**Hand-over after the site visit: remote-controlled vacuum sweeper**

The customer is an industrial cleaning contractor that builds its own field equipment. Its crews sweep plant halls by hand among grit, puddles and fine dust. They want a battery-driven vacuum sweeper that an operator walks beside with a radio control. Its sweeping head must lift clear of obstacles and come off for cleaning. They will build ten a year and repair them themselves, on site where possible.

What they need:

- Pass a 1000 mm door, stand on a 3000 mm van bed, and weigh no more than 750 kg empty for the tail lift.
- Sweep at least 600 mm wide at walking pace, about 4 km/h, for 1.2 hours on a charge. The depots have 24 V chargers.
- Hold at least 35 litres of sweepings, which one person can take out.
- Raise the head 400 mm clear of the floor, with another 100 kg carried at its coupling. Floors are level for this.
- Sweep over 10 mm door thresholds. Where one front wheel stands 20 mm higher than the other, the machine must keep driving.
- Take up the head without anyone lifting it, even if the driver is 8 mm off line. Hoses may need a spanner.
- Keep dust down for as long as one charge lasts.
- Use their stock hose: suction cuffs of 76 mm bore and 10 mm water line.
- Stop from the front, the rear and the radio. A raised head must then stay where it is.

Cost aim: 25,000 euro a machine, with bought parts and shop time.

Their workshop cuts, bends, machines, welds and paints metal, prints plastics and assembles electronics. Foundries, forges, moulders, rubber cutters, and dealers in drives, hydraulics and bearings all deliver to them.

## Design

**What has to be carried**

I plan on 585 kg for the whole machine and allow about 115 kg of that for the head, both estimates until weighed. Head and payload together pull down with (115 + 100) × 9.81 = 2.1 kN. With them raised, most of the weight moves to the front axle. I therefore size each front wheel for half of everything: 685 × 9.81 / 2 = 3.4 kN.

**Where the head goes**

A head under the belly would be shortest. But this head is 492 mm high and must rise 400 mm, so the frame would start at about 900 mm and the batteries would stand above it. The head therefore goes in front.

Two arms outside the body would bring an 823 mm machine to about 940 mm with 60 mm arms, and they would lie across the side doors. One curved arm in a central slot costs space between the front bays but leaves both sides open. It pivots 1210 mm above the floor and 500 mm behind the front face, which also keeps the length down.

**Lifting and tilting**

At 35° of lift the head's middle is about 1.34 m ahead of the pivot and the coupling 0.99 m. The torque is 1.13 × 1.34 + 0.98 × 0.99, plus 0.2 for the arm: about 2.7 kN·m. A 50 mm cylinder at 100 bar pushes with 19.6 kN. Its shortest lever, at full lift, is 154 mm, which gives 3.0 kN·m.

An electric actuator of 18 kN would also lift, but it can't let the head follow the floor. The hydraulic pack can, and it serves tilt and lock too. The 32 mm tilt cylinder gives 8.0 kN × 99 mm = 790 N·m at its worst end, against about 610 needed with the arm up.

The arm is a welded box with 5 mm sides and 4 mm inner and outer plates in S355. Its sides have a throat where the inner plate ends, so a 120 mm radius blends it; I estimate 180 MPa there, to be tested. A 12 mm saddle backs the sleeves of the lift rod's pin.

**Letting the head follow the floor**

Dragging the full head weight would waste traction. While sweeping, a valve joins both cylinders to a small accumulator at 26 bar. In the lift cylinder that makes 5.1 kN × 163 mm = 0.83 kN·m, which carries most of the head. The rest stands on two rear wheels and a nose castor. Two rubber buffers stop the head from swinging back into the steered tyres.

**Taking the head up again**

One hook would let the head swing when raised, so the coupler holds two 30 mm pins, 130 mm apart. Open jaws take the front pin and a fork takes the rear one. A hydraulic bolt with a coned tip then closes the fork. Coned bosses and collars on the front pin lead the jaws in from 10 mm aside.

**Sweeping to the edge and lifting the dirt**

Two 215 mm disc brushes at ±246 mm sweep 707 mm and throw inward to two rollers in a 500 mm chamber. One wider roller would do without the discs, but it would not reach into corners ahead of the frame. Each disc brush slides on two posts with its motor, so weight alone keeps it down as it wears. The roller bearings can be set down by up to 20 mm in slots as their bristles wear.

The blower moves 450 m³/h, or 0.125 m³/s. Through the 110 × 90 mm mouth that is 12.6 m/s, and in the riser's 72 mm bore about 30 m/s, so the air speeds up on its way. The 76.1 mm pipe suits the customer's cuffs. A water nozzle at the nose damps the dust. One 15-litre tank would run dry halfway through a charge, so a second stands behind the arm on the right. There only a third of its weight falls on the front wheels. Each has its own cap behind a door, and a hose joins them, so that they empty together.

In the hopper a ridge splits the stream between two bins of 20 litres. The air leaves through a cartridge filter with a shaker.

**Four wheels on a twisted floor**

With a rigid frame, a high front wheel could unload a rear one, and the differential would then spin it. The front axle therefore swings 1.9° about a central pin, which allows 2 × 350 × sin 1.9° = 23 mm between the tyres.

Skid steering would need about 0.7 × 5740 N × 1.25 m / 4 = 1.26 kN·m to turn. The two driven wheels, at 400 N each, give 280 N·m. So the front wheels steer. The 1500 N actuator works on a 95 mm lever, of which 80 mm are left at full steer: 120 N·m. Whether that turns the tyres at rest is to be tested; with a raised payload they are to be steered rolling.

From weight alone, the 25 mm stub axle sees 3.4 kN × 38 mm = 129 N·m, or 84 MPa. At its weld, 67 mm from the wheel's middle, the 30 mm collar sees 86 MPa. Fatigue at both places must be worked out before release.

**Power and stopping**

2600 W for 1.2 hours is 3.1 kWh. Four 12 V, 100 Ah AGM blocks hold a nominal 4.8 kWh, so 65% of that is used; at this current they give less than nominal. Lithium would save weight, but 118 kg of AGM fits the limit and the cost aim decides for it. The blocks lie low between the axles.

Both stop buttons, the radio receiver's relay and a contact in the charging socket lie in series in the main contactor's coil circuit. Opening any one cuts all motors and valve coils. The traction brake closes, and the leak-free valves hold the arm.

**Made ten at a time**

Ten a year pays for no moulds or casting patterns. Nearly everything is laser-cut sheet, bent and welded, with sawn tube and a few turned pieces. This asks for flat blanks, simple bends and bores reamed after welding.

The frame is mostly S235. Arm, coupler and front axle are S355. Only the head and hopper, which meet wet grit, are mainly 304. Pivot pins are hardened 42CrMo4, and keepers stop the main pivot pins from turning, so that wear goes to the bushes. Motors, cylinders, transaxle, wheels, bearings, latches and filter are bought.

**Cables and hoses**

Suction hose and cable conduit enter the right shoulder in rubber-trimmed slots. The water line and the hoses of the tilt and lock cylinders run inside the arm. They pass between arm and body near the pivot, where they bend least. Glands, two dams and a collar are meant to keep water out of the power bay. Its doors have no seals, so splashes from puddles are to be tested.

**Assembly and service**

The chassis is welded and painted first. Then come axles, batteries and electrics, arm and coupler, hopper and blower, and last the skins and doors. The head is built apart and rolled up. Ten doors open on the bays, and plugged holes above the battery poles admit a socket wrench. To change a roller, a screwed cover, the belt and the bearing plate come off.

**Check against the brief**

- Door, 1000 mm: met. 823 mm with wheels straight, about 900 mm fully steered.
- Van bed, 3000 mm: met. 2.59 m coupled, 2.72 m with the head standing 125 mm off.
- Mass, 750 kg: to be weighed. Planned at 585 kg; adding up the pieces gives nearer 670. With the payload raised, 3.4 kN on each front wheel still covers that and 30 kg of water if the rear axle keeps a seventh of the weight, to be weighed with the arm up.
- Width, 600 mm: met, 707.
- Speed, about 4 km/h: met. 70 rpm × 0.94 m = 66 m/min, or 3.96 km/h.
- Run time, 1.2 hours: to be tested on aged batteries. Each string must still give 54 A × 1.2 h = 65 Ah; otherwise larger blocks are needed.
- 24 V chargers: the socket takes 24 V at up to 30 A; the customer must be asked about their plug and AGM setting.
- Sweepings, 35 litres: missed for grit. Two pull-out bins hold 40, and one person can take out a bin of dust; full of grit at 1.5 kg/l it would weigh 30 kg, so it must be emptied earlier. Before release, four bins of 10 litres must take the place of the two, at 15 kg of grit each; how the stream fills all four has to be worked out. The model still has the two.
- Lift, 400 mm: met, about 480 under the wheels with the nose tilted fully down.
- Payload, 100 kg: the cylinders carry it at both ends of travel. The rear axle, which drives and brakes, then keeps under a fifth of the weight by estimate. It is for level floors only, and to be tested.
- Thresholds, 10 mm: to be tested. The head's hem stands at 12 mm and skids lead the castor up.
- Uneven front wheels, 20 mm: met, 23.
- Pick-up from 8 mm aside: to be tested; the cones reach 10.
- Dust: not shown. 0.4 l/min × 72 min = 29 litres, and the two tanks hold 30; one alone would last 37 minutes. With 4% to spare, the nozzle's flow must be measured, and a smaller one fitted if it is too high. Whether spray and filter hold the dust that long is to be tested.
- Stock hose: met, with 76.1 mm spigots and a coupling for 10 mm line.
- Stops and holding the head: to be tested. All stops hang on one contactor, whose contacts can weld shut; before release a second must be put in series with it, and both monitored.
- Cost: not costed. AGM blocks, flat-cut pieces, limited stainless and catalogue drives serve it. Bought parts and shop time must still be priced.

Some weak spots stay open until the customer has judged them. The head's fixed wheels slip sideways in turns, and the small castor needs the head lifted over higher steps. Clearing the riser means unbolting the elbow.

design.py (build123d, millimetres) builds the pieces and their assembly, and ends with product, the parts list, where each made piece names the folder of its shop programs. Its other words: bodies: what moves as one, the first standing still; joins: how the copies of a body hold; joints: a tree, each at 0 in the pose drawn; stops: copies that meet at the end of a range; loops: pins that close a linkage; couples: gears, screws, belts and cables; rolls: how it runs on the floor; cables: drawn only; order: each copy with the way it comes from, and how far; show: about six seconds of the product at work; along: threaded on before the wire is fixed; yearly: how many are made in a year; spec: the ratings, loads, sizes and flows of such a product; drives: what moves each axis; tools: tool points with their payload. Part 1 of 7:

FILE: design.py
"""Vacuum sweeping robot: a four-wheeled carrier, a lift arm with a quick coupler, and a stainless sweeping head.

x runs from the carrier's front face to its rear, y across, z up from the floor.
"""
from math import asin, atan2, cos, degrees, dist, radians, sin, tan

from build123d import *


SIDES = (-1, 1)
CLEAR = {3: 3.4, 4: 4.5, 5: 5.5, 6: 6.6, 8: 9, 10: 11, 16: 17.5}  # ISO 273 clearance holes
RUN = 0.05  # play of a pin in its bore, off the pin
TIGHT = 0.012  # interference of a bearing ring, m5 on a shaft and N7 in a housing
SLIP = 0.02  # play of the shaft in a floating bearing
PRESS = 0.05  # interference of a bush
END_PLAY = 0.8  # along a pin that passes through a weldment
WELD_FIT = 0.2  # play of a boss in the plate that it is welded into
JIG_FIT = 0.2  # play of a kept pin in two bores that are welded in line on a mandrel
KEEPER, KEEPER_GAP, PIN_FLAT = (20, 10, 6), 0.3, 1  # a keeper stands by the flat on a pin's head, which lies so far outside the shank
LEAD = 0.8  # lead-in chamfer
EDGE_BREAK = 0.3  # on the cut edges that a hand meets
KEY, KEY_L, AXLE_KEY_L, KEY_SEAT, KEY_WAY = 6, 20, 36, 3.5, 2.8  # DIN 6885 A on 20 mm shafts
SHAFT = 20
CLINCH = {4: (5.4, 7.9, 2), 5: (6.4, 8.7, 2), 6: (8.7, 11, 4)}  # self-clinching nuts: hole, body, height
RIVET_NUT = (7, 9, 12)  # countersunk, M5: hole, head, length
FOAM_T, GASKET_GAP = 5, 3.5  # closed-cell EPDM, squeezed 30%
SPACER_D, SPACER_HOLE = 10, 9.6  # spacers keep the faces apart, and stay in their gasket when these are parted

# Carrier body
LENGTH, HALF, SKIN = 1585, 400, 2
BELLY, SEAM, TOP = 55, 595, 1295
RED_END, NOSE_R = 1330, 550
SKIN_END = RED_END - GASKET_GAP
NOSE = (NOSE_R, TOP - NOSE_R)
SLOT_HALF, SLOT_END = 125, 520
TRIM_W, TRIM_T, TRIM_ANGLE = 12, 2, 45
FRONT_HEM, REAR_HEM, ARCH_R = 285, 215, 172
SKIN_SCREW_Z = 580
SKIN_SCREWS = [LENGTH / 2 + 254 * k for k in range(-3, 4)]
SILL_W, SILL_Y, SILL_SCREWS = 22, 387, (450, 800, 1150)
WALL_FOOT, WALL_Y, WALL_SCREWS = 65, 348, (130, 400, 700, 1000, 1240)
BOW_W, BOW_T = 26, 5
BOW_Y = HALF - SKIN - BOW_W / 2
ROOF_LOW_SCREW, ROOF_ANGLES, ROOF_TOP_SCREWS = 650, (8, 22, 37, 52, 66, 86), (800, 1050, 1300)
CLEAT, CLEAT_Y, CLEAT_PITCH, CLEAT_SCREW_Z = (135, 32), 205, 115, 617
CLEAT_SCREWS = [s * CLEAT_Y + k * CLEAT_PITCH / 2 for s in SIDES for k in SIDES]
DOOR_POST_X, CROSS_BOW_SCREWS = 706, (-245, -115, 115, 245)
CROSS_BOW, JAMB_Z = (24, 30), (SEAM + 2 * SKIN, TOP - SKIN - BOW_T)  # the bow's flange and web; foot and head of door posts and jambs
JAMB_W, JAMB_SCREW_Y, BOW_SCREW_Z = 28, 383, 1277  # the red body is screwed to the hopper through flanges and a gasket
JAMB_SCREWS, ROOF_FLANGE_SCREWS = (720, 940, 1160), (-300, -100, 100, 300)
BODY_SCREWS = [(s * JAMB_SCREW_Y, z) for s in SIDES for z in JAMB_SCREWS] + [(y, BOW_SCREW_Z) for y in ROOF_FLANGE_SCREWS]
SCOOP_X, SCOOP_Y, SCOOP_W, SCOOP_H, SCOOP_FLAT, SCOOP_L = 1005, -252, 114, 43, 40, 130
WEIR_AT, WEIR_H = 10, 8  # keeps the water on the roof out of the vent
VENT_X, VENT_W, VENT_SLOT, VENT_PITCH, VENT_SLOTS = 1060, 94, 10, 13, 6
HOSE_Y, HOSE_ANGLE, CONDUIT_Y, CONDUIT_ANGLE = 193, 44, 300, 21.5  # where the hoses enter the right shoulder
HOSE_SLOT, CONDUIT_SLOT = (HOSE_ANGLE, HOSE_Y, 154, 102), (CONDUIT_ANGLE, CONDUIT_Y, 88, 68)  # with length and width

# Doors: front edge, rear edge, bottom, top. Those of the right side mirror them
DOOR_LAP, HINGE_LAP, DOOR_R = 8, 3, 8
NOSE_DOOR, REAR_DOOR = (30, 675, 620, 1265), (708, 1300, 620, 1265)
FRONT_HATCH, REAR_HATCH, BATTERY_DOOR = (57, 745, 345, 547), (790, 1507, 345, 547), (390, 1205, 62, 325)
# For each door: its outline, the edge with the hinges (0 front, 1 rear), their heights, the latch's kind and place
DOORS = {
    "Nose door": (NOSE_DOOR, 1, (673, 1209), "Paddle", (129, 721)),
    "Rear door": (REAR_DOOR, 1, (673, 1209), "Paddle", (813, 941)),
    "Front service door": (FRONT_HATCH, 0, (397, 490), "Flush", (697, 442)),
    "Rear service door": (REAR_HATCH, 1, (397, 490), "Flush", (838, 442)),
    "Battery door": (BATTERY_DOOR, 1, (112, 263), "Flush", (450, 190)),
}
HINGE_W, HINGE_H, HINGE_T, HINGE_R, HINGE_AXIS = 50, 56, 3, 4.5, 5
HINGE_HOLE = (16, 18)
# For each latch: flange (length, height, thickness), pan (length, height, depth), tip of the bolt, screws
LATCHES = {
    "Paddle": ((142, 112, 3), (108, 80, 20), 68, [(x, y) for x in (-58, 58) for y in (-47, 47)]),
    "Flush": ((72, 112, 4), (40, 76, 18), 33, [(0, -47), (0, 47)]),
}
BOLT_W, BOLT_CATCH, BOLT_THROW, BOLT_PLAY = 18, 4.5, 9, 0.7
RIB, RIB_T, RIB_L, RIB_Z = 20, 1.5, 480, (830, 1040)  # door stiffeners, and the section of the door posts
LEAF_T = {"Paddle": 1.5, "Flush": SKIN}  # the ribbed doors are of thinner sheet

# Chassis
TUBE, TUBE_T, FRAME_T = 40, 2, 1.5
RAIL_H, RAIL_T, RAIL_Y = 60, 3, 130
SHELF_Z, SHELF_T, DECK_T = 330, 1.5, 2.5
FRAME_L, FRAME_HALF = LENGTH - 2 * SKIN, HALF - SKIN
FRAME_Y, FRAME_Z = FRAME_HALF - TUBE / 2, SEAM - DECK_T - TUBE / 2
POST_Y, POST_Z = FRAME_Y - 5, SHELF_Z + SHELF_T
POST_L = FRAME_Z - TUBE / 2 - POST_Z
END_POSTS = (SKIN + TUBE / 2, LENGTH - SKIN - TUBE / 2)
MID_POST = (FRONT_HATCH[1] + REAR_HATCH[0]) / 2
BAYS, BAY_HALF = (380, 1110), 180
BAY_POSTS = [x + s * BAY_HALF for x in BAYS for s in SIDES]
CROSS_TUBES = (95, END_POSTS[1], *BAY_POSTS)
RELIEF, RELIEF_LAP = 60, 14  # the deck's front edge is sunk between the towers, where the coupler goes as the head floats down
DAM_X, DAM_H, DAM_T = (684, 800), 25, 3
DECK_VENT, DECK_VENT_AT, DECK_VENT_R = (280, 100), (BAYS[1], 85), 30  # lets the drivers' warm air rise, and lies inboard of them
DRAIN_DUCT = (1250, -75)
BUMPER_BAR, BUMPER_Y, BUMPER_BEAM_Z = (40, 10), 45, SHELF_Z - RAIL_H / 2
BUFFER, BUFFER_Z = (50, 60), 160  # the floating head swings back onto two rubber buffers, and hangs there 12 short of the steered tyres
DUCT_X, DUCT_Y, DUCT_D = 745, 250, 80
EDGE_BAR, EDGE_BAR_Y = (840, 25, 12), 383.5
TRAY_X, TRAY_T, TRAY_Z = (372, 1225), 2.5, BELLY + SKIN + EDGE_BAR[2]
TRAY_MID = sum(TRAY_X) / 2
STEER_DUCT, ENCODER_DUCT, TRACTION_DUCT, LEAD_GLAND, TRACTION_GLAND = (305, 29), (1342, 183), (1350, 219), (16, 20, 8), (32, 36, 18)  # glands: thread, flats, lead
DUCTS = [(DUCT_X, s * DUCT_Y) for s in SIDES]
KERB, KERB_T, BATTERY_BAR, BATTERY_BAR_SCREW, BATTERY_BAR_SET = 20, 2, (600, 30, 6), 250, 3
BATTERY, BATTERY_X, BATTERY_Y, BATTERY_PLAY = (330, 172, 215), 790, 275, 0.8
BATTERY_Z, BATTERY_BAR_Y = TRAY_Z + TRAY_T, BATTERY_Y + BATTERY_PLAY + (BATTERY[1] + BATTERY_BAR[1]) / 2
BATTERY_FOAM_T, BATTERY_GAP, BATTERY_SPACER_H = 10, 7, 180  # foam over and between the blocks takes up their 2 mm of tolerance
BATTERY_STEP = (BATTERY[0] + BATTERY_GAP) / 2
POLE_X, POLE_Y, POLE_H, FUSE = 130, 60, 12, (22, 22, 14)
POLE_HOLES, POLE_HOLE_D = [(BATTERY_X + k * BATTERY_STEP + x, y) for k in SIDES for x in (-POLE_X, POLE_X) for y in (-BATTERY_Y - POLE_Y, BATTERY_Y + POLE_Y)], 28
STRAP_W, STRAP_T, STRAP_FOOT = 40, 3, 36
STRAP_HALF, STRAP_H = BATTERY[0] + 1.5 * BATTERY_GAP, BATTERY[2] + BATTERY_GAP
STRAP_HOLE = STRAP_HALF + 24
PANEL, PANEL_T, PANEL_Z, PANEL_SCREW_Z = (400, 200), 8, 442, 80
STATION_X, UNIT_HALF, UNIT_HOLE, UNIT_FOOT = 82, 75, 66, 3
BOARD, BOARD_T, BOARD_LIFT = (104, 108), 1.6, 8
BOARD_POSTS, BOARD_PLUGS = [(x, y) for x in (-47, 47) for y in (-50, 50)] + [(-32, -8)], (37, 22.5, 5, -12.5, -31.5)
# The board's leads, each with its place and size: supply, CAN, valves, pump, shaker, and four sensors
BOARD_LEADS, BOARD_LEAD_Z = [(37, 8), (22.5, 7), (5, 9), (-16, 6), (-9, 6), *[(-23 - 5.5 * k, 5) for k in range(4)]], BOARD_LIFT + BOARD_T + 5
BOX_HALF, BOX_H, BOX_T, ENTRY, ENTRY_LIP = 57, 56, 1.5, (94, 24), 3
CONTACTOR_H, DRIVER_H, RADIO_H, SOCKET_H = 70, 45, 35, 14
STOP_AT, ISOLATOR_AT, CHARGE_AT = (-250, 530), (-140, 480), (250, 480)
SHOULDER_Y, FRONT_STOP_Z, ANTENNA_ANGLE = 295, 690, 36  # second stop button and antenna, on the right shoulder
PANEL_CUTOUT = 22.5  # IEC 60947-5-1

# Running gear
TYRE_D, TYRE_W, RIM_D, WELL_D, LUGS = 300, 100, 168, 134, 26
AXLE_Z, FRONT_AXLE, REAR_AXLE, TRACK_HALF = TYRE_D / 2, 160, 1410, HALF - TYRE_W / 2
DISC_T, PILOT_D, STUD_R, HUB_FLANGE_D, HUB_FLANGE_T = 4, 60, 44, 110, 12
HUB_FACE = TRACK_HALF - DISC_T
HUB_IN, HUB_OUT, HUB_BORE = 34, 34, 42
WHEEL_BEARING, BEARING_CORNER, STUB_COLLAR = (25, 47, 12), 0.6, 30  # 6005
AXLE_WASHER, STUB_THREAD = (35, 17, 5), 28  # DIN 6340
REAR_HUB_IN, REAR_HUB_OUT, AXLE_KEY_AT = 36, 8, 22
BEAM, BEAM_T = 50, 4
PAD, PAD_T, PAD_HOLE = (110, 90), 10, (42, 32)
PAD_Z = AXLE_Z + BEAM / 2 + PAD_T
KINGPIN_Y, KINGPIN_D, BLOCK_H = 245, 20, 70
KING_BUSH = (20, 23, 21.5, 30, 1.5)  # ISO 3547 flanged bush: bore, outside, length, flange, its thickness
EAR_T, EAR_W, EAR_REACH, CHEEK_T = 15, 56, 38, 15
EAR_Z = BLOCK_H / 2 + KING_BUSH[4] + 0.5
PENDULUM_Z, PENDULUM_RANGE = AXLE_Z + BEAM, 1.9  # the front axle swings about its middle, so that all four wheels bear
CRADLE_T, CRADLE_HALF, AXLE_STOP_GAP = 8, 155, 5
TIE_ARM, TIE_OUT, STEER_ARM, STEER_RANGE = 95, 18, 95, 30
EYE_BORE, EYE_H, ROD_END_L = 12, 16, 36
TIE_HALF = KINGPIN_Y + TIE_OUT
TIE_Z = AXLE_Z - EAR_Z + EYE_H / 2
STEER_L, STEER_STROKE = 320, 110
STEER_X, STEER_Z = FRONT_AXLE + STEER_ARM, AXLE_Z + EAR_Z + EAR_T + EYE_H / 2
STEER_LUG_W, STEER_LUG_Z, STEER_BOSS_D = 60, AXLE_Z + EAR_T, 30
AXLE_MOTOR = (-118, 15, 58)

# Lift arm
ARM_HALF, ARM_T, WEB_T, ARM_LIP = 105, 5, 4, 3
ARM_C, ARM_R, ARM_IN_R = (337, 790), 480, 403
LIFT, ROOT_R, LIFT_RANGE, LIFT_FLOAT, LIFT_STROKE = (500, 1210), 60, 35, 1, 110  # the arm floats so far under the level pose
TILT, TIP_R, TILT_RANGE = (-113, 575), 30, 20
ARM_FRONT = ARM_C[0] - ARM_R
ARM_NECK, ARM_HEEL, ARM_KNEE = 640, (20, 700), 19
WINDOW_W, WINDOW_Z, WINDOW_ANGLE = 108, 730, 17.5  # its width, and the centres of its lower and upper end
INNER_WEB = (31, 78)
ARM_THROAT_R = 120  # blends each side's inner curve into the lobe of the lift rod's pin
PIVOT_D, PIVOT_BUSH = 30, (30, 34, 26, 42, 2)  # ISO 3547 flanged bush
ARM_TUBE_D, ARM_TUBE_BORE = 50, 32
ARM_TUBE_HALF = SLOT_HALF - PIVOT_BUSH[4] - END_PLAY
TOWER_T, TOWER_END, TOWER_BOSS = 4, 610, (55, 30)
LIFT_FOOT, LIFT_EYE, LIFT_PIN, SLEEVE_D = (400, 843), (345, 1150), 25, 40
TILT_FOOT, TILT_EYE, TILT_PIN = (-56, 974), (5, 640), 16
FOOT_SADDLE, EYE_SADDLE, EYE_SADDLE_LEAN = (145, 60, 40), (112, 50, 20), 25  # reach in the middle and at the ends, and half the middle's width
FOOT_SADDLE_T, EYE_SADDLE_T, SADDLE_ARCH = 8, 12, (33, 12)  # the arch over the cylinder's eye: height from the pin, and radius of its corners
GRIP_ANGLE, GRIP_R, GRIP_Y, GRIP_W = 28, 452, -51, 30  # holds the water line in the arm
CYLINDER_EYE, FORK_Y, FORK_T = 41, 21, 8
FOOT_SLEEVE_END = SLOT_HALF + TOWER_T + 5
TIP_BOSS, TIP_PIN = (44, 27), 25
CLIP = (12, 23, 1.3)  # DIN 6799: groove, outside, thickness
CAP_D, CAP_T, PIN_HEAD_T = 42, 4, 6
TOWER_TIE, TOWER_DUCTS = (585, LIFT[1]), [(480, 740), (480, 1025)]
TOWER_WEB_X, TOWER_WEB_T = 575, 1.5  # over a cross tube
BRACKET_X, BRACKET_T, CONDUIT_Z = 260, 4, 965

# Coupler
JAW_Y, JAW_T, JAW_PLAY, SHIM_T = 109.5, 10, 1, 2
JAW_BOSS = (50, 24)
DOCK = 125
PIN_D, FRONT_PIN, REAR_PIN = 30, (-390, 572), (-266, 533)
LOCK_ANGLE, LOCK_D, LOCK_STROKE, LOCK_L, LOCK_PLAY = 30, 16, 30, 74, 1
LOCK_CONE = (11, 24)  # its tip and length; its flank stands at 24 degrees to the fork, and draws the head in from 7 out
GUIDE, GUIDE_AT = (2 * FORK_Y, 28, 24), 18
LOCK_BODY, LOCK_AT, LOCK_HOLE = (40, 32, 75), 76, (12, 22)
BRIDGE_W, BRIDGE_T = 62, 16
LOCK_MID = LOCK_AT + LOCK_BODY[2] / 2

# Hopper, fan and services
HOPPER_T, HOPPER_WALL_T, HOPPER_R = 2, 3, 4
HOPPER_FOOT = (25, 320)
HOPPER_SCREWS, HOPPER_STUDS = [(RED_END - 11, y) for y in (-280, 0, 280)], [(1480, s * 300) for s in SIDES]
HATCH, HATCH_RIM, HATCH_RING_HALF, HATCH_RING_T, HATCH_T, HATCH_SEAL = (660, 628), 28, 388, 6, 6, 12
HATCH_Z, HATCH_HALF = SEAM + HOPPER_T + HATCH[1] / 2, HATCH[0] / 2 + HATCH_RIM  # the sill is flush with the floor
HATCH_HINGES, HATCH_DOGS = (-220, 220), [(-HATCH_HALF - 15, s * 200) for s in SIDES]
HATCH_GRIP_Y, GRIP_PITCH, GRIP_D, GRIP_H = -290, 120, 12, 42
BIN, BIN_T, BIN_PLAY = (256, 314, 260), 2, 4.5  # two bins of 20 l
BIN_GRIP_D, BIN_GRIP_AT = 20, (45, 20)  # from the end and from the rim
BIN_RAIL = (BIN[0] - 16, 3, 25)  # between them
BIN_X = RED_END + HOPPER_WALL_T + BIN[0] / 2
GUIDE_X, GUIDE_BOLT, GUIDE_BOLT_Z = 1457, 100, 616
GUIDE_L, GUIDE_NOSE, GUIDE_LEAN = 244, (308, 885), 5  # its nose overhangs the bin, and its face leans away from it
GUIDE_Y = BIN_RAIL[1] / 2 + BIN[1] + 2 * BIN_PLAY + BIN_T  # back of the face that guides a bin
TOP_SCREWS = [(1455, -140), (1505, -200)]
LID, LID_AT, LID_T, LID_RING_T, LID_RIM = (220, 294), (1455, 111), 6, 10, 30
LID_SCREWS = [(a * (LID[0] / 2 - 20), b * (LID[1] / 2 - 20)) for a in SIDES for b in SIDES]
SUCTION_D, SUCTION_T, HOSE_D, CONDUIT_D, WATER_D = 76.1, 2, 86, 54, 10
INLET, INLET_X, INLET_L = (110, 1130), 1250, 100
BAFFLE_X, BAFFLE_W, BAFFLE_R, BAFFLE_Z, SHIELD_Z = 1470, 120, 60, (1000, 1200), 1025
SPLITTER_Z, SPLITTER_ANGLE, SPLITTER_LEGS, SPLITTER_T = 988, 40, (170, 50), 1.5
FAN, FAN_R, FAN_W, FAN_PIPE_D, FAN_PIPE_X = (-150, 1070), 147, 76, 101.6, 1150
FAN_SLEEVE_L, FAN_SLEEVE_T, FAN_GAP = 70, 4, 10
OUTLET, OUTLET_RIM, OUTLET_FOAM_T, OUTLET_GAP = (80, 98), 14, 10, 7
FILTER_D, FILTER_L, FILTER_HOLE_R = 324, 220, 174
SHAKER_AT, SHAKER, SHAKER_FEET = (FAN[0], 940), (60, 110), [(0, -42), (0, 42)]  # on the wall, behind the filter's flange
SENSOR_AT, SENSOR_PORT = (10, 1240), (30, 24)  # its second port stands so far from the wall and from its axis
TAP, TAP_X = (6, 1, 25), RED_END - SENSOR_PORT[0]  # on the clean side of the filter
DRAIN = (8, 1.5, 20)  # under the blower
STAND_Z, STAND_HALF, STAND_W, STAND_T, STAND_FOOT, STAND_WINDOW = 905, 135, 170, 3, 34, (220, 100)
FAN_FEET = [(x, y) for x in (-62, 62) for y in (-100, 100)]
STAND_FEET = [(x, s * (STAND_HALF + 21)) for x in (-60, 60) for s in SIDES]
PACK_AT, PACK_FEET = (400, 245), [(x, y) for x in (-45, 45) for y in (-72, 72)]
ACCUMULATOR_AT = (110, 77, 145)  # on the pack
TANK_AT, REAR_TANK_AT, TANK = (300, -240), (1010, 240), (320, 170, 310)  # two tanks, for one lasts half a charge
TANK_FEET = [(s * (TANK[0] / 2 + 16), y) for s in SIDES for y in (-55, 55)]
PUMP_AT, PUMP_FEET = (625, -240), [(0, -42), (0, 42)]
DECK_FEET = [(x + u, y + v) for (x, y), feet in ((PACK_AT, PACK_FEET), (TANK_AT, TANK_FEET), (PUMP_AT, PUMP_FEET), (REAR_TANK_AT, TANK_FEET)) for u, v in feet]
DECK_NUTS = DECK_FEET + HOPPER_SCREWS + [(VENT_X + u, FAN[0] + v) for u, v in STAND_FEET] + [(x, s * WALL_Y) for x in WALL_SCREWS for s in SIDES]

# Sweeping head
HEAD_FRONT, HEAD_REAR, HEAD_TOP, HEAD_HEM, HEAD_HALF = -964, -206, 492, 12, 350
BROW_Z, SLOPE, CHIN_Z, CHIN_X, TAIL_Z = 226, 37, 88, -839, 140
CREST_X = HEAD_FRONT + (HEAD_TOP - BROW_Z) / tan(radians(SLOPE))
BROW_R, CREST_R, TAIL_R, CHIN_R = 20, 150, 100, 25
TAIL_C = (HEAD_REAR - TAIL_R, HEAD_TOP - TAIL_R)
HOOD_T, HOOP_T, HOOP_W, COVER_T = 2, 5, 24, 1.5
HEAD_BEAM = (-470, HEAD_TOP - HOOD_T - TUBE / 2)  # carries the head from its coupling ears
TAIL_BAR, TAIL_BAR_T = 30, 1.5  # backs the hood where it meets the buffers
COVER_SCREWS = [(-951, 102), (-951, 195), (-838, 306), (-710, 402), (-507, 480), (-315, 479), (-219, 377), (-219, 170), (-355, 24), (-590, 24), (-826, 24)]
HEAD_WHEEL_D, HEAD_WHEEL_W, HEAD_WHEEL_Y, HEAD_ARCH_R = 130, 36, 336, 69
HEAD_AXLE = (-234, HEAD_WHEEL_D / 2)
BAR_D = 25
BRUSH_X, BRUSH_Y, BRUSH_D, BRUSH_TOP, TUFTS = -960, 246, 215, 66, 44
TOWER_D, TOWER_WALL, TOWER_Z, DOME_H, DOME_SKIRT = 133, 3, 338, 72, 27
TOWER_DUCT = (190, 16, 75)  # height, size and bearing of the cable hole
FOOT_D, FOOT_T, FOOT_HOLE, FOOT_SCREW_R = 150, 3, 88, 57
MOTOR_DISC_D, MOTOR_DISC_T, MOTOR_PILOT, MOTOR_SCREW_R = 134, 6, 40, 30
# Each disc brush slides on two posts with its motor, whose weight of 44 N keeps it on the floor as it wears
BRUSH_FLOAT, SLIDE_R, SLIDE_POST, SLIDE_BUSH = (-30, 4), 51, (10, 70), (10, 12, 10, 18, 1)
SLIDE_SLEEVE, CARRIAGE_D, CARRIAGE_T, CARRIAGE_UP = (18, SLIDE_POST[1] + BRUSH_FLOAT[0] - BRUSH_FLOAT[1] - 2 * SLIDE_BUSH[4]), 78, 4, 5
SLIDE_Z = CHIN_Z - FOOT_T - BRUSH_FLOAT[0] + SLIDE_BUSH[4]
BRUSH_MOTOR_Z, BRUSH_MOTOR_L = SLIDE_Z + CARRIAGE_UP + CARRIAGE_T, 196
BRUSH_HUB, BRUSH_HUB_Z, BRUSH_FLANGE, BRUSH_SCREW_R, BRUSH_BLOCK = (40, 28), 45, (90, 7), 34, 18
CHAMBER_X, CHAMBER_HALF, CHAMBER_Z, CHAMBER_T = (-886, -305), 250, (14, 237), 3
CHAMBER_Y = CHAMBER_HALF + CHAMBER_T
APRON_Z, FLAP_Z, FLAP_T, FLAP_TONGUES = (58, 81), 67, 3, 8  # the chamber's front admits only what rollers, nozzle and riser pass
ROLLER_X, ROLLER_D, ROLLER_HALF, ROLLER_SCREW_Y = (-713, -431), 220, 247, 232
ROLLER_PRESS, ROLLER_WEAR = 3, 20  # the bristles press the floor so far; the bearings go down in slots as they wear
ROLLER_Z = ROLLER_D / 2 - ROLLER_PRESS
ROLLER_BEARING, BEARING_LIP, ROLLER_HOLE = (20, 47, 18), 41, 26  # 2204, which aligns itself by 1.5 degrees
PLATE_D, PLATE_T, PLATE_FLAT, PLATE_SCREW, BEARING_BOSS = 166, 4, 55, 59, (66, 26)
IDLER_D, IDLER_T, IDLER_CAP, IDLER_SCREW, GREASE_ROOM = 110, 12, (72, 45), 34, 20
NUT_BAR, NUT_BAR_T = (16, 57, 97), 6  # width, reach down and up; takes two screws of a bearing, and covers their slots
NUT_BAR_SCREW = 72  # a third screw, clear of the housing, keeps the bar on the wall
PLATE_HOLES, IDLER_HOLES = [[(s * x, k * IDLER_SCREW) for s in SIDES for k in SIDES] for x in (PLATE_SCREW, IDLER_SCREW)]
BEARING_Y = CHAMBER_Y + 2
DRIVE_X, DRIVE_Z, DRIVE_SCREW = sum(ROLLER_X) / 2, 387, 33
DRIVE_PLATE, DRIVE_SLOTS = (100, 5), [(x, z - DRIVE_Z) for x in (-32, 32) for z in (178, 215)]
DRIVE_SET, DRIVE_FOOT, DRIVE_FOOT_Z = (-22, 20), (60, 36), 128  # the plate goes down with the roller or to take the belt, and up to part the pulleys by 18
DRIVE_TIE_D, DRIVE_TIE_UP, DRIVE_TIE_SET = 12, 58, 12  # ties the two plates' tops together against the belts' pull
JACK_LUG, JACK_LUG_Z, JACK_Y, JACK_L = (25, 12, 32), 100, 273, 60
BELT_RUN = (DRIVE_X - ROLLER_X[0], DRIVE_Z - ROLLER_Z)
BELT_SPAN = dist(BELT_RUN, (0, 0))
GUARD_HALF, GUARD_R, GUARD_Y, GUARD_Z = 57, 52, 263, (ROLLER_Z - 9, DRIVE_Z + 11)  # on the inside of each cover
GUARD_RUN = (BELT_RUN[0], GUARD_Z[1] - GUARD_Z[0])
PULLEY_D, PULLEY_W, PULLEY_HUB, BELT_Y = 79, 20, (42, 16), 314
BELT_W, BELT_H, BELT_ANGLE = 9.7, 8, 34  # ISO 4183 groove SPZ, datum diameter 75
GROOVE_DEPTH, KEY_Y = BELT_H + 3, BELT_Y - 8
GROOVE_ROOT = BELT_W - 2 * GROOVE_DEPTH * tan(radians(BELT_ANGLE / 2))
SKIRT, SKIRT_T, SKIRT_Z, STRIP, SKIRT_X, SKIRT_SCREWS = (496, 29), 4, 23, (16, 2), -567, (-216, -72, 72, 216)
CASTOR_D, CASTOR_W, CASTOR_TRAIL, CASTOR_Z, CASTOR_STEM = 80, 32, 25, 105, 50
NOSE_PLATE, CASTOR_PLATE_T, NOSE_SCREWS = (160, 100), 4, [(y, z) for y in (-60, 60) for z in (112, 172)]
CASTOR_LEG, CASTOR_SEAT, CASTOR_BOSS, CASTOR_REAR_SCREWS = 44, 121, (30, 20), [(-25, 160), (25, 160)]  # its stem levels the head, and is locked on the bench
CASTOR_X = (HEAD_FRONT + HOOD_T + CASTOR_PLATE_T + CHAMBER_X[0]) / 2
SKID_HEEL, SKID_SOLE, SKID_ANGLE, SKID_TOP, SKID_T = (-920, 8), 25, 20, 160, 5  # two skids lead the castor up lips of 8 to 20 mm
RISER_X, FLANGE_Z, FLANGE_D, FLANGE_T, FLANGE_SCREW_R = -838, 382.5, 120, 6, 50
# The nozzle stands on the chamber's roof, over the gap between the rollers. It is 78 x 90 clear, wider than the riser.
# 450 m3/h pass its mouth at 12.6 m/s, its duct at 18 and the riser at 30
NOZZLE_H, NOZZLE_MOUTH, NOZZLE_R = 80, (110, 90), 70
MITRE_Z, MITRE_PLATE = 279, (122, 102)  # the riser stands on the nozzle's front, which leans 45 degrees
NOZZLE_TOP = CHAMBER_Z[1] + NOZZLE_H
NOZZLE_BACK = DRIVE_X + NOZZLE_MOUTH[0] / 2 + HOOD_T
NOZZLE_FRONT = RISER_X - MITRE_Z + CHAMBER_Z[1] + HOOD_T / sin(radians(45))
WING_Z, WING_W, WING_NECK, WING_T = 70, (52, 120), 90, 1.5
WING_RUN = (CHAMBER_HALF - NOZZLE_MOUTH[1] / 2 - HOOD_T, CHAMBER_Z[1] - HOOD_T - WING_Z)
HOOD_HOLE_Y, HOOD_HOLE_D = 35, 188
BEND_R, BEND_ANGLE, BEND_SWIVEL, SPIGOT_L, CUFF_AT, CUFF_L = 114, 40, 30, 196, 139, 66
JUNCTION_AT, JUNCTION, JUNCTION_STUDS = (-812, 88), (76, 66, 40), [(-22, 44), (22, 44)]
LANCE_D, LANCE_T, LANCE_Y, LANCE_Z = 20, 5, 56, (110, 268)
LANCE_X = CHAMBER_X[0] - LANCE_D / 2
HEAD_PAD_W, HEAD_PAD_T, HEAD_PAD_X, HEAD_PAD_WRAP = 56, 3, -520, 65
LUG_Y, LUG_T, PIN_HALF, PIN_CAP = 80, 10, JAW_Y + JAW_T + JAW_PLAY, (55, 12)
LUG_BOSS, DOCK_CONE = (58, JAW_Y - JAW_PLAY - LUG_Y - LUG_T), (34, 10.5)  # boss and collar are coned, and lead a jaw in from 10 aside
LUG_WEB = (-425, 6, 45)
HANDLE_D, HANDLE_T, HANDLE_Y, HANDLE_R = 30, 2, 254, 60
HANDLE_FOOT, HANDLE_KNEE, HANDLE_RISE, HANDLE_ARM = 440, 738, 30, 302
SOCKET_D, SOCKET_T, SOCKET_Z, KNOB_Z, GUSSET_T = 38, 3.8, (370, 560), 540, 4
HANDLE_X, KNOB_BOSS = HEAD_REAR + SOCKET_D / 2, (16, 12)


def polar(r, angle, about=(0, 0)):
    return about[0] + r * cos(radians(angle)), about[1] + r * sin(radians(angle))


def ring(r, count, start=0):
    return [polar(r, start + 360 * k / count) for k in range(count)]


def corners(a, b):
    return [(i * a, j * b) for i in SIDES for j in SIDES]


def facing(origin, z_dir, x_dir=None):
    """The place at origin whose z axis points along z_dir."""
    return Location(Plane(origin, x_dir=x_dir or ((0, 1, 0) if abs(z_dir[0]) > 0.99 else (1, 0, 0)), z_dir=z_dir))


def across(point, y=0, way=1):
    """The place at a side-view point (x, z) whose z axis points across the machine."""
    return facing((point[0], y, point[1]), (0, way, 0))


def outline(*points):
    """A face through the corners (u, v) or (u, v, radius)."""
    edges, ends = [], []
    for before, here, after in zip(points[-1:] + points[:-1], points, points[1:] + points[:1]):
        p = Vector(*here[:2])
        if len(here) > 2 and here[2]:
            a, b = (Vector(*before[:2]) - p).normalized(), (Vector(*after[:2]) - p).normalized()
            half = radians(a.get_angle(b)) / 2
            ends.append((p + a * here[2] / tan(half), p + b * here[2] / tan(half)))
            edges.append(Edge.make_three_point_arc(ends[-1][0], p + (a + b).normalized() * here[2] * (1 / sin(half) - 1), ends[-1][1]))
        else:
            ends.append((p, p))
    edges += [Edge.make_line(a[1], b[0]) for a, b in zip(ends, ends[1:] + ends[:1]) if (a[1] - b[0]).length > 1e-6]
    face = Face(Wire(edges))
    return face if face.normal_at().Z > 0 else -face


def folded(thickness, *points):
    """The section of a bent sheet: one face runs through the corners, and the metal lies on its right."""
    ways = [(Vector(*b[:2]) - Vector(*a[:2])).normalized() for a, b in zip(points, points[1:])]
    back = []
    for here, a, b in zip(points, ways[:1] + ways, ways + ways[-1:]):
        p = Vector(*here[:2]) + Vector(a.Y + b.Y, -a.X - b.X) * thickness / (1 + a.dot(b))
        back.append((p.X, p.Y, here[2] + (thickness if a.cross(b).Z > 0 else -thickness) if len(here) > 2 else 0))
    return outline(*points, *back[::-1])


def hat(half, height, foot, t):
    """A hat section standing on v = 0: inner half width, inner height, feet outward."""
    return folded(t, (half + t + foot, 0), (half, 0, 2 * t), (half, height, t), (-half, height, t), (-half, 0, 2 * t), (-half - t - foot, 0))


def turned(*points):
    """The half section of a round piece, upright in XZ, through (diameter, z) or (diameter, z, chamfer)."""
    line = []
    for before, here, after in zip(points[-1:] + points[:-1], points, points[1:] + points[:1]):
        p = Vector(here[0] / 2, here[1])
        line += [p + (Vector(q[0] / 2, q[1]) - p).normalized() * here[2] for q in (before, after)] if len(here) > 2 else [p]
    return Plane.XZ * outline(*[(p.X, p.Y) for p in line])


def window(x0, x1, z0, z1, r=0):
    return outline((x0, z0, r), (x1, z0, r), (x1, z1, r), (x0, z1, r))


def on_nose(angle, y, r=NOSE_R):
    """The place on the red body's front curve, angle up from the horizontal."""
    x, z = polar(r, 180 - angle, NOSE)
    return facing((x, y, z), (-cos(radians(angle)), 0, sin(radians(angle))), (0, 1, 0))


def on_arm(r, angle):
    return polar(r, 180 - angle, ARM_C)


def on_slope(x, y):
    """The place on the hood's slope; its x axis points uphill."""
    return Pos(x, y, BROW_Z + (x - HEAD_FRONT) * tan(radians(SLOPE))) * Rot(0, -SLOPE, 0)


def on_lock(along, up=0):
    """A side-view point by its distances along and above the lock bolt's axis."""
    graze = polar((PIN_D + LOCK_D) / 2 + LOCK_PLAY + up, LOCK_ANGLE + 90, (REAR_PIN[0] + DOCK, REAR_PIN[1]))
    return polar(along, LOCK_ANGLE, graze)


def roof_screws(y):
    return [facing((0, y, ROOF_LOW_SCREW), (-1, 0, 0)), *[on_nose(a, y) for a in ROOF_ANGLES], *[Pos(x, y, TOP) for x in ROOF_TOP_SCREWS]]


def cross_screws():
    """The roof's screws in the cross bow and in the cleats."""
    return [Pos(DOOR_POST_X, y, TOP) for y in CROSS_BOW_SCREWS] + [facing((0, y, CLEAT_SCREW_Z), (-1, 0, 0)) for y in CLEAT_SCREWS]


def hinge_holes(door, leaf):
    """Screw holes of a door's hinges: leaf 1 on the door, -1 on the body."""
    box, edge, heights, _, _ = DOORS[door]
    return [(box[edge] + leaf * (1 - 2 * edge) * HINGE_HOLE[0], z + s * HINGE_HOLE[1]) for z in heights for s in SIDES]


def door_shape(door, inset=0):
    box, edge = DOORS[door][:2]
    x0, x1, z0, z1 = (v + s * (min(inset, HINGE_LAP) if k == edge else inset) for k, (v, s) in enumerate(zip(box, (1, -1, 1, -1))))
    return outline((x0, z0, DOOR_R), (x1, z0, DOOR_R), (x1, z1, DOOR_R), (x0, z1, NOSE_R - x0 if door == "Nose door" else DOOR_R))


def doorway(door):
    """The opening behind a door, with the tongue that its latch bolt catches."""
    box, edge, _, kind, (x, z) = DOORS[door]
    tip = x + (1 - 2 * edge) * (LATCHES[kind][2] - BOLT_CATCH)
    return door_shape(door, DOOR_LAP) - window(*sorted((tip, box[1 - edge])), z - BOLT_W, z + BOLT_W, 4)


# ---- Plain forms that several pieces share ----

def box_tube(w, h, wall, length):
    with BuildPart() as p:
        with BuildSketch():
            RectangleRounded(w, h, 2 * wall)
            RectangleRounded(w - 2 * wall, h - 2 * wall, wall, mode=Mode.SUBTRACT)
        extrude(amount=length)
    return p.part


def pipe(d, wall, length):
    with BuildPart() as p:
        with BuildSketch():
            Circle(d / 2)
            Circle(d / 2 - wall, mode=Mode.SUBTRACT)
        extrude(amount=length)
    return p.part


def boss(d, bore, length):
    with BuildPart() as p:
        revolve(turned((bore, 0, LEAD), (d, 0, LEAD), (d, length, LEAD), (bore, length, LEAD)), Axis.Z)
    return p.part


def disc(d, bore, t, holes=(), hole=0):
    with BuildPart() as p:
        with BuildSketch():
            Circle(d / 2)
            Circle(bore / 2, mode=Mode.SUBTRACT)
            if holes:
                with Locations(*holes):
                    Circle(hole / 2, mode=Mode.SUBTRACT)
        extrude(amount=t)
    return p.part


def plate(size, t, r, holes=(), hole=0, opening=None):
    with BuildPart() as p:
        with BuildSketch():
            RectangleRounded(*size, r)
            if opening:
                RectangleRounded(*opening, r, mode=Mode.SUBTRACT)
            if holes:
                with Locations(*holes):
                    Circle(hole / 2, mode=Mode.SUBTRACT)
        extrude(amount=t)
    return p.part


def dressed(sheet, t, free=lambda edge: True):
    """A cut sheet, t thick, with the free edges of its outline broken on both faces.

    It fits no tumbler: doors and lower sides are chamfered on the router, and flanges, formed panels and the plates of weldments by hand, before they are coated.
    """
    with BuildPart() as p:
        add(sheet)
        rim = [edge for face in p.faces() if 2 * face.area > t * face.outer_wire().length for edge in face.outer_wire().edges()]
        chamfer([edge for edge in rim if rim.count(edge) == 1 and free(edge)], EDGE_BREAK)
    return p.part


def headed_pin(d, length, head_t=PIN_HEAD_T, tip=None):
    """A pivot pin, head above z = 0, with a flat for its keeper on the -x side. Unless the tip's section is given, it is tapped M8 for the retaining screw."""
    tip = tip or [(d - RUN, -length, LEAD), (8, -length), (8, 20 - length), (0, 20 - length)]
    with BuildPart() as p:
        revolve(turned((0, head_t), (d + 10, head_t, LEAD), (d + 10, 0), (d - RUN, 0), *tip), Axis.Z)
        split(bisect_by=Plane.YZ.offset(-d / 2 - PIN_FLAT), keep=Keep.TOP)
    return p.part


def make_pin_keeper():
    """It stops a pin from turning in its welded bores, so that only the bushes wear."""
    with BuildPart() as p:
        Box(*KEEPER, align=(Align.CENTER, Align.MIN, Align.MIN))
    return p.part


def tapped_rod(d, half, thread, depth):
    """A bar along z, tapped at both ends."""
    end = [(0, half - depth), (thread, half - depth), (thread, half), (d, half, LEAD)]
    with BuildPart() as p:
        revolve(turned(*end, *[(x, -z, *c) for x, z, *c in end[::-1]]), Axis.Z)
    return p.part


def keyway(z0, z1):
    """The room of a broached keyway in a hub, on its +x side."""
    return Solid.make_box(SHAFT / 2 + KEY_WAY, KEY, z1 - z0, Plane((0, -KEY / 2, z0)))


def keyseat(z, length=KEY_L):
    """The room of a milled keyseat in a shaft, on its +x side."""
    with BuildPart() as p:
        with BuildSketch(Plane.YZ.offset(SHAFT / 2 - KEY_SEAT)):
            with Locations((0, z)):
                SlotOverall(length, KEY, rotation=90)
        extrude(amount=KEY)
    return p.part


# ---- Chassis ----

# The frame lies behind the panels

def make_rail():
    return box_tube(TUBE, RAIL_H, RAIL_T, FRAME_L)


def make_top_rail():
    with BuildPart() as p:
        add(box_tube(TUBE, TUBE, FRAME_T, FRAME_L))
        with Locations(*[facing((TUBE / 2, SKIN_SCREW_Z - FRAME_Z, x - SKIN), (1, 0, 0)) for x in SKIN_SCREWS]):
            CounterSinkHole(RIVET_NUT[0] / 2, RIVET_NUT[1] / 2, 2 * FRAME_T, 90)
    return p.part


def make_cross_tube():
    return box_tube(TUBE, TUBE, FRAME_T, 2 * FRAME_Y - TUBE)


def make_post():
    return box_tube(TUBE, TUBE, FRAME_T, POST_L)


def make_panel_post():
    with BuildPart() as p:
        add(make_post())
        with Locations(*[facing((0, TUBE / 2, PANEL_Z - POST_Z + s * PANEL_SCREW_Z), (0, 1, 0)) for s in SIDES]):
            CounterSinkHole(RIVET_NUT[0] / 2, RIVET_NUT[1] / 2, 2 * FRAME_T, 90)
    return p.part


def make_shelf():
    with BuildPart() as p:
        with BuildSketch():
            add(window(SKIN, LENGTH - SKIN, -FRAME_HALF, FRAME_HALF, 2))
            for ducts, d in ((DUCTS, DUCT_D), ([STEER_DUCT, ENCODER_DUCT, DRAIN_DUCT], LEAD_GLAND[0] + 0.3), ([TRACTION_DUCT], TRACTION_GLAND[0] + 0.3)):
                with Locations(*ducts):
                    Circle(d / 2, mode=Mode.SUBTRACT)
            with Locations(*POLE_HOLES):
                Circle(POLE_HOLE_D / 2, mode=Mode.SUBTRACT)  # a socket wrench reaches each battery pole through these
        extrude(amount=SHELF_T)
    return p.part


def make_deck():
    with BuildPart() as p:
        with BuildSketch():
            add(window(0, LENGTH, -HALF, HALF, 3))
            Rectangle(2 * RELIEF, 2 * (SLOT_HALF - 1), mode=Mode.SUBTRACT)  # the deck laps over the whole edge of each relief cheek
            with Locations(*DUCTS):
                Circle(DUCT_D / 2, mode=Mode.SUBTRACT)
            with Locations(DECK_VENT_AT):
                RectangleRounded(*DECK_VENT, DECK_VENT_R, mode=Mode.SUBTRACT)
            with Locations(DRAIN_DUCT):
                Circle((LEAD_GLAND[0] + 0.3) / 2, mode=Mode.SUBTRACT)
            with Locations(*DECK_NUTS):
                Circle(CLINCH[6][0] / 2, mode=Mode.SUBTRACT)
            with Locations(*HOPPER_STUDS):
                Circle(7.5 / 2, mode=Mode.SUBTRACT)
        extrude(amount=DECK_T)
    return p.part


def make_deck_dam():
    """Two of these keep rain from the arm's slot, and water spilt at the tanks, off the deck's ducts. Their ends stand over the walls' feet."""
    side = [(HALF - WALL_FOOT - 2, 0), (HALF - WALL_FOOT - 2, SKIN + 1), (HALF - 5, SKIN + 1), (HALF - 5, DAM_H, 3)]
    with BuildPart() as p:
        with BuildSketch(Plane.YZ):
            add(outline(*side, *[(-y, *rest) for y, *rest in side[::-1]]))
        extrude(amount=DAM_T)
    return p.part


def make_vent_collar():
    """Two of these stand round the deck's vent, and keep water out of the power bay."""
    x, y = DECK_VENT[0] / 2, DECK_VENT[1] / 2
    with BuildPart() as p:
        with BuildSketch():
            add(folded(SHELF_T, (0, -y), (x, -y, DECK_VENT_R), (x, y, DECK_VENT_R), (0, y)))
        extrude(amount=DAM_H)
    return p.part


def make_roof_cleat():
    """It stands on the deck, and takes the screws of the roof's front edge."""
    return plate(CLEAT, BOW_T, 2, [(s * CLEAT_PITCH / 2, SEAM + CLEAT[1] / 2 - CLEAT_SCREW_Z) for s in SIDES], 5)


def make_relief_ramp():
    low, high = SEAM - RELIEF, SEAM - DECK_T
    with BuildPart() as p:
        with BuildSketch(Plane.XZ):
            add(folded(SKIN, (SKIN, low - RELIEF_LAP), (SKIN, low, 2 * SKIN), (SKIN + high - low, high, 2 * SKIN), (RELIEF + RELIEF_LAP, high)))
        extrude(amount=SLOT_HALF, both=True)
    return p.part


def make_relief_cheek():
    low, high, rear = SEAM - RELIEF - RELIEF_LAP, SEAM - DECK_T, RELIEF + RELIEF_LAP
    with BuildPart() as p:
        with BuildSketch(Plane.XZ):
            add(outline((SKIN, low), (SKIN + 8, low), (rear, high - 8), (rear, high), (SKIN, high)))
        extrude(amount=SKIN / 2, both=True)
    return p.part


def make_battery_tray():
    with BuildPart() as p:
        with BuildSketch(Plane.XZ):
            add(folded(TRAY_T, (TRAY_X[1], SHELF_Z), (TRAY_X[1], TRAY_Z, 2 * TRAY_T), (TRAY_X[0], TRAY_Z, 2 * TRAY_T), (TRAY_X[0], SHELF_Z)))
        extrude(amount=FRAME_HALF - 2 * SKIN, both=True)
        with BuildSketch(Plane.YZ):
            with Locations(*[(s * RAIL_Y, SHELF_Z) for s in SIDES]):
                Rectangle(TUBE + 2 * WELD_FIT, 2 * (RAIL_H + WELD_FIT))
        extrude(amount=LENGTH, mode=Mode.SUBTRACT)
        for holes, d in ((corners(STRAP_HOLE, BATTERY_Y), CLINCH[6][0]), (corners(BATTERY_BAR_SCREW, BATTERY_BAR_Y), CLEAR[6])):
            with Locations((BATTERY_X, 0, TRAY_Z)), Locations(*holes):
                Hole(d / 2, 2 * TRAY_T)
    return p.part

def make_edge_bar():
    """Stiffens the tray's open side, and takes the screws of the sill and the battery bar."""
    with BuildPart() as p:
        Box(*EDGE_BAR)
        with Locations(*[(x - TRAY_MID, SILL_Y - EDGE_BAR_Y, 0) for x in SILL_SCREWS]):
            Hole(5 / 2)
        with Locations(*[(BATTERY_X + s * BATTERY_BAR_SCREW - TRAY_MID, BATTERY_BAR_Y - EDGE_BAR_Y, 0) for s in SIDES]):
            Hole(6 / 2)
    return p.part


def make_tray_kerb():
    return box_tube(KERB, KERB, KERB_T, TRAY_X[1] - TRAY_X[0] - 4 * TRAY_T)


def make_battery_bar():
    """It is pushed up to the blocks in its slots."""
    with BuildPart() as p:
        with BuildSketch():
            RectangleRounded(*BATTERY_BAR[:2], 3)
            with Locations(*[(s * BATTERY_BAR_SCREW, 0) for s in SIDES]):
                SlotCenterToCenter(2 * BATTERY_BAR_SET, CLEAR[6], rotation=90, mode=Mode.SUBTRACT)
        extrude(amount=BATTERY_BAR[2])
    return p.part


def make_battery_strap():
    with BuildPart() as p:
        with BuildSketch(Plane.XZ):
            add(hat(STRAP_HALF, STRAP_H, STRAP_FOOT, STRAP_T))
        extrude(amount=STRAP_W / 2, both=True)
        with Locations(*[(s * STRAP_HOLE, 0, 0) for s in SIDES]):
            Hole(CLEAR[6] / 2, 2 * STRAP_T)
    return p.part


def make_battery_pad():
    """The strap presses the blocks down through it."""
    return plate((2 * BATTERY[0] - 40, STRAP_W), BATTERY_FOAM_T, 3)


def make_battery_spacer():
    return plate((STRAP_W, BATTERY_SPACER_H), BATTERY_FOAM_T, 3)


def make_axle_post():
    return box_tube(RAIL_H, TUBE, RAIL_T, SHELF_Z - RAIL_H - PAD_Z - PAD_T)


def make_axle_pad():
    return plate(PAD, PAD_T, 6, corners(*PAD_HOLE), 10)


def make_cradle_cheek():
    """Two of these hang from the rails and carry the front axle's pin, which is the origin. The axle's stops meet their lower edges."""
    low, high = PAD_Z + AXLE_STOP_GAP - PENDULUM_Z, SHELF_Z - RAIL_H - PENDULUM_Z
    with BuildPart() as p:
        with BuildSketch():
            add(window(-CRADLE_HALF, CRADLE_HALF, low, high, 4))
            Circle(BEAM / 2)
            Circle(KINGPIN_D / 2, mode=Mode.SUBTRACT)
            with Locations(*[(s * RAIL_Y / 2, (low + high) / 2) for s in SIDES]):
                Circle(22, mode=Mode.SUBTRACT)
        extrude(amount=CRADLE_T)
    return p.part


def make_cradle_tie():
    return box_tube(TUBE, TUBE, TUBE_T, 2 * EAR_Z)


def make_bumper_beam():
    return box_tube(TUBE, TUBE, TUBE_T, 2 * RAIL_Y - TUBE)


def make_bumper_bar():
    """It hangs from the beam; the buffer's stud is the origin."""
    half = BUMPER_BAR[0] / 2
    with BuildPart() as p:
        with BuildSketch():
            add(outline((-half, -half, 15), (half, -half, 15), (half, BUMPER_BEAM_Z + 12 - BUFFER_Z, 3), (-half, BUMPER_BEAM_Z + 12 - BUFFER_Z, 3)))
        extrude(amount=BUMPER_BAR[1])
        Hole(10 / 2)
    return p.part


def make_front_panel():
    with BuildPart() as p:
        with BuildSketch(Plane.YZ):
            add(window(-FRAME_HALF, FRAME_HALF, FRONT_HEM, SEAM - DECK_T))
            add(window(-SLOT_HALF, SLOT_HALF, SEAM - RELIEF, SEAM), mode=Mode.SUBTRACT)
        extrude(amount=SKIN)
    return p.part


def make_rear_panel():
    with BuildPart() as p:
        with BuildSketch(Plane.YZ):
            add(window(-FRAME_HALF, FRAME_HALF, REAR_HEM, SEAM - DECK_T))
            with Locations(STOP_AT, ISOLATOR_AT, CHARGE_AT):
                Circle(PANEL_CUTOUT / 2, mode=Mode.SUBTRACT)
        extrude(amount=SKIN)
    return p.part


def make_tower():
    with BuildPart() as p:
        with BuildSketch(Plane.XZ):
            add(outline((SKIN, SEAM), (TOWER_END, SEAM), (TOWER_END, TOP - SKIN), (SKIN, TOP - SKIN, NOSE_R - SKIN)))
            add(window(170, 400, 640, 770, 40), mode=Mode.SUBTRACT)  # hand hole
            with Locations(*TOWER_DUCTS):
                Circle(DUCT_D / 2, mode=Mode.SUBTRACT)
            with Locations(LIFT_EYE):
                Circle(CAP_D / 2 + 4, mode=Mode.SUBTRACT)  # the lift rod's pin is drawn through here
            with Locations(LIFT):
                Circle((TOWER_BOSS[0] + WELD_FIT) / 2, mode=Mode.SUBTRACT)
            with Locations(LIFT_FOOT):
                Circle((SLEEVE_D + WELD_FIT) / 2, mode=Mode.SUBTRACT)
        extrude(amount=TOWER_T / 2, both=True)
    return p.part


def make_tower_tie():
    return box_tube(TUBE, TUBE, TUBE_T, 2 * SLOT_HALF)


def make_tower_web():
    """It closes the towers' back from the deck to the tie, so that they stand sideways as one channel."""
    with BuildPart() as p:
        with BuildSketch(Plane.YZ):
            add(window(-SLOT_HALF, SLOT_HALF, SEAM, TOWER_TIE[1] - TUBE / 2, 6))
        extrude(amount=TOWER_WEB_T)
    return p.part


def make_tower_boss():
    return boss(TOWER_BOSS[0], PIVOT_D + JIG_FIT, TOWER_BOSS[1])


def make_foot_sleeve():
    return boss(SLEEVE_D, LIFT_PIN, FOOT_SLEEVE_END - FORK_Y)


def saddle(half, t, reach, end_reach, middle):
    """A web that backs two sleeves and bridges the cylinder's eye between them. The pin lies along y, the web toward +z."""
    side = [(FORK_Y + 2, *SADDLE_ARCH), (FORK_Y + 2, SLEEVE_D / 2), (half, SLEEVE_D / 2), (half, end_reach), (middle, reach, 10)]
    with BuildPart() as p:
        with BuildSketch(Plane.YZ):
            add(outline(*side, *[(-y, *rest) for y, *rest in side[::-1]]))
        extrude(amount=t / 2, both=True)
    return p.part


def make_foot_saddle():
    return saddle(SLOT_HALF, FOOT_SADDLE_T, *FOOT_SADDLE)


def make_conduit_bracket():
    with BuildPart() as p:
        with BuildSketch(Plane.YZ):
            add(outline((SLOT_HALF + TOWER_T - CONDUIT_Y, -60), (42, -42, 15), (42, 42, 15), (SLOT_HALF + TOWER_T - CONDUIT_Y, 60)))
            Circle(40.5 / 2, mode=Mode.SUBTRACT)
        extrude(amount=BRACKET_T)
    return p.part


# ---- Bodywork ----

def make_lower_side_right():
    with BuildPart() as p:
        with BuildSketch(Plane.YZ):
            add(folded(SKIN, (HALF, SEAM - DECK_T), (HALF, BELLY, 2 * SKIN), (HALF - SILL_W, BELLY)))
        extrude(amount=LENGTH)
        with BuildSketch(Plane.XZ):
            with Locations((FRONT_AXLE, AXLE_Z), (REAR_AXLE, AXLE_Z)):
                Circle(ARCH_R)
                Rectangle(2 * ARCH_R, AXLE_Z, align=(Align.CENTER, Align.MAX))
            add(window(0, FRONT_AXLE, 0, FRONT_HEM))
            add(window(REAR_AXLE, LENGTH, 0, REAR_HEM))
            for door in list(DOORS)[2:]:
                add(doorway(door))
                with Locations(*hinge_holes(door, -1)):
                    Circle(CLINCH[4][0] / 2)
            with Locations(*[(x, SKIN_SCREW_Z) for x in SKIN_SCREWS]):
                Circle(CLEAR[5] / 2)
        extrude(amount=-HALF, mode=Mode.SUBTRACT)
        with Locations(*[(x, SILL_Y, BELLY) for x in SILL_SCREWS]):
            Hole(CLEAR[5] / 2, 2 * SKIN)
    return p.part


def make_lower_side_left():
    with BuildPart() as p:
        add(make_lower_side_right())
        mirror(about=Plane.XZ, mode=Mode.REPLACE)
    return p.part


def make_upper_side_right():
    with BuildPart() as p:
        with BuildSketch(Plane.YZ):
            add(folded(SKIN, (HALF, TOP), (HALF, SEAM, 2 * SKIN), (HALF - WALL_FOOT, SEAM)))
        extrude(amount=RED_END)
        with BuildSketch(Plane.XZ):
            add(outline((SKIN, SEAM - 1), (SKIN_END, SEAM - 1), (SKIN_END, TOP - SKIN), (SKIN, TOP - SKIN, NOSE_R - SKIN)))
            for door in list(DOORS)[:2]:
                add(doorway(door), mode=Mode.SUBTRACT)
                with Locations(*hinge_holes(door, -1)):
                    Circle(CLINCH[4][0] / 2, mode=Mode.SUBTRACT)
        extrude(amount=-HALF - 1, mode=Mode.INTERSECT)
        with Locations(*[(x, WALL_Y, SEAM) for x in WALL_SCREWS]):
            Hole(CLEAR[6] / 2, 2 * SKIN)
    return p.part


def make_upper_side_left():
    with BuildPart() as p:
        add(make_upper_side_right())
        mirror(about=Plane.XZ, mode=Mode.REPLACE)
    return p.part


def make_roof_bow():
    with BuildPart() as p:
        with BuildSketch(Plane.XZ):
            add(folded(BOW_T, (SKIN, SEAM + 10), (SKIN, TOP - SKIN, NOSE_R - SKIN), (SKIN_END, TOP - SKIN)))
        extrude(amount=BOW_W / 2, both=True)
        with Locations(*roof_screws(0)):
            Hole(5 / 2, 3 * BOW_T)
    return p.part


def make_door_post():
    """It backs the strip between the doorways, which carries one door's hinges and the other's catch."""
    with BuildPart() as p:
        add(box_tube(RIB, RIB, RIB_T, JAMB_Z[1] - JAMB_Z[0]))
        with Locations(facing((-RIB / 2, 0, BOW_SCREW_Z - JAMB_Z[0]), (-1, 0, 0))):
            CounterSinkHole(RIVET_NUT[0] / 2, RIVET_NUT[1] / 2, 2 * RIB_T, 90)
    return p.part


def make_cross_bow():
    """An angle under the roof, from door post to door post. Its ends are notched under the roof bows."""
    (flange, web), front, top = CROSS_BOW, -RIB / 2 - SKIN, TOP - SKIN
    with BuildPart() as p:
        with BuildSketch(Plane.XZ):
            add(folded(SKIN, (front, top - web), (front, top, 2 * SKIN), (front + flange, top)))
        extrude(amount=FRAME_HALF - 2, both=True)
        with Locations(*[(0, s * BOW_Y, top) for s in SIDES]):
            Box(2 * flange, BOW_W + 2, 2 * BOW_T + 2, mode=Mode.SUBTRACT)
        with Locations(*[(0, y, top) for y in CROSS_BOW_SCREWS]):
            Hole(CLINCH[5][0] / 2, 2 * SKIN)
        with Locations(*[facing((front, s * (FRAME_HALF - RIB / 2), BOW_SCREW_Z), (-1, 0, 0)) for s in SIDES]):
            Hole(CLEAR[6] / 2, 2 * SKIN)
    return p.part
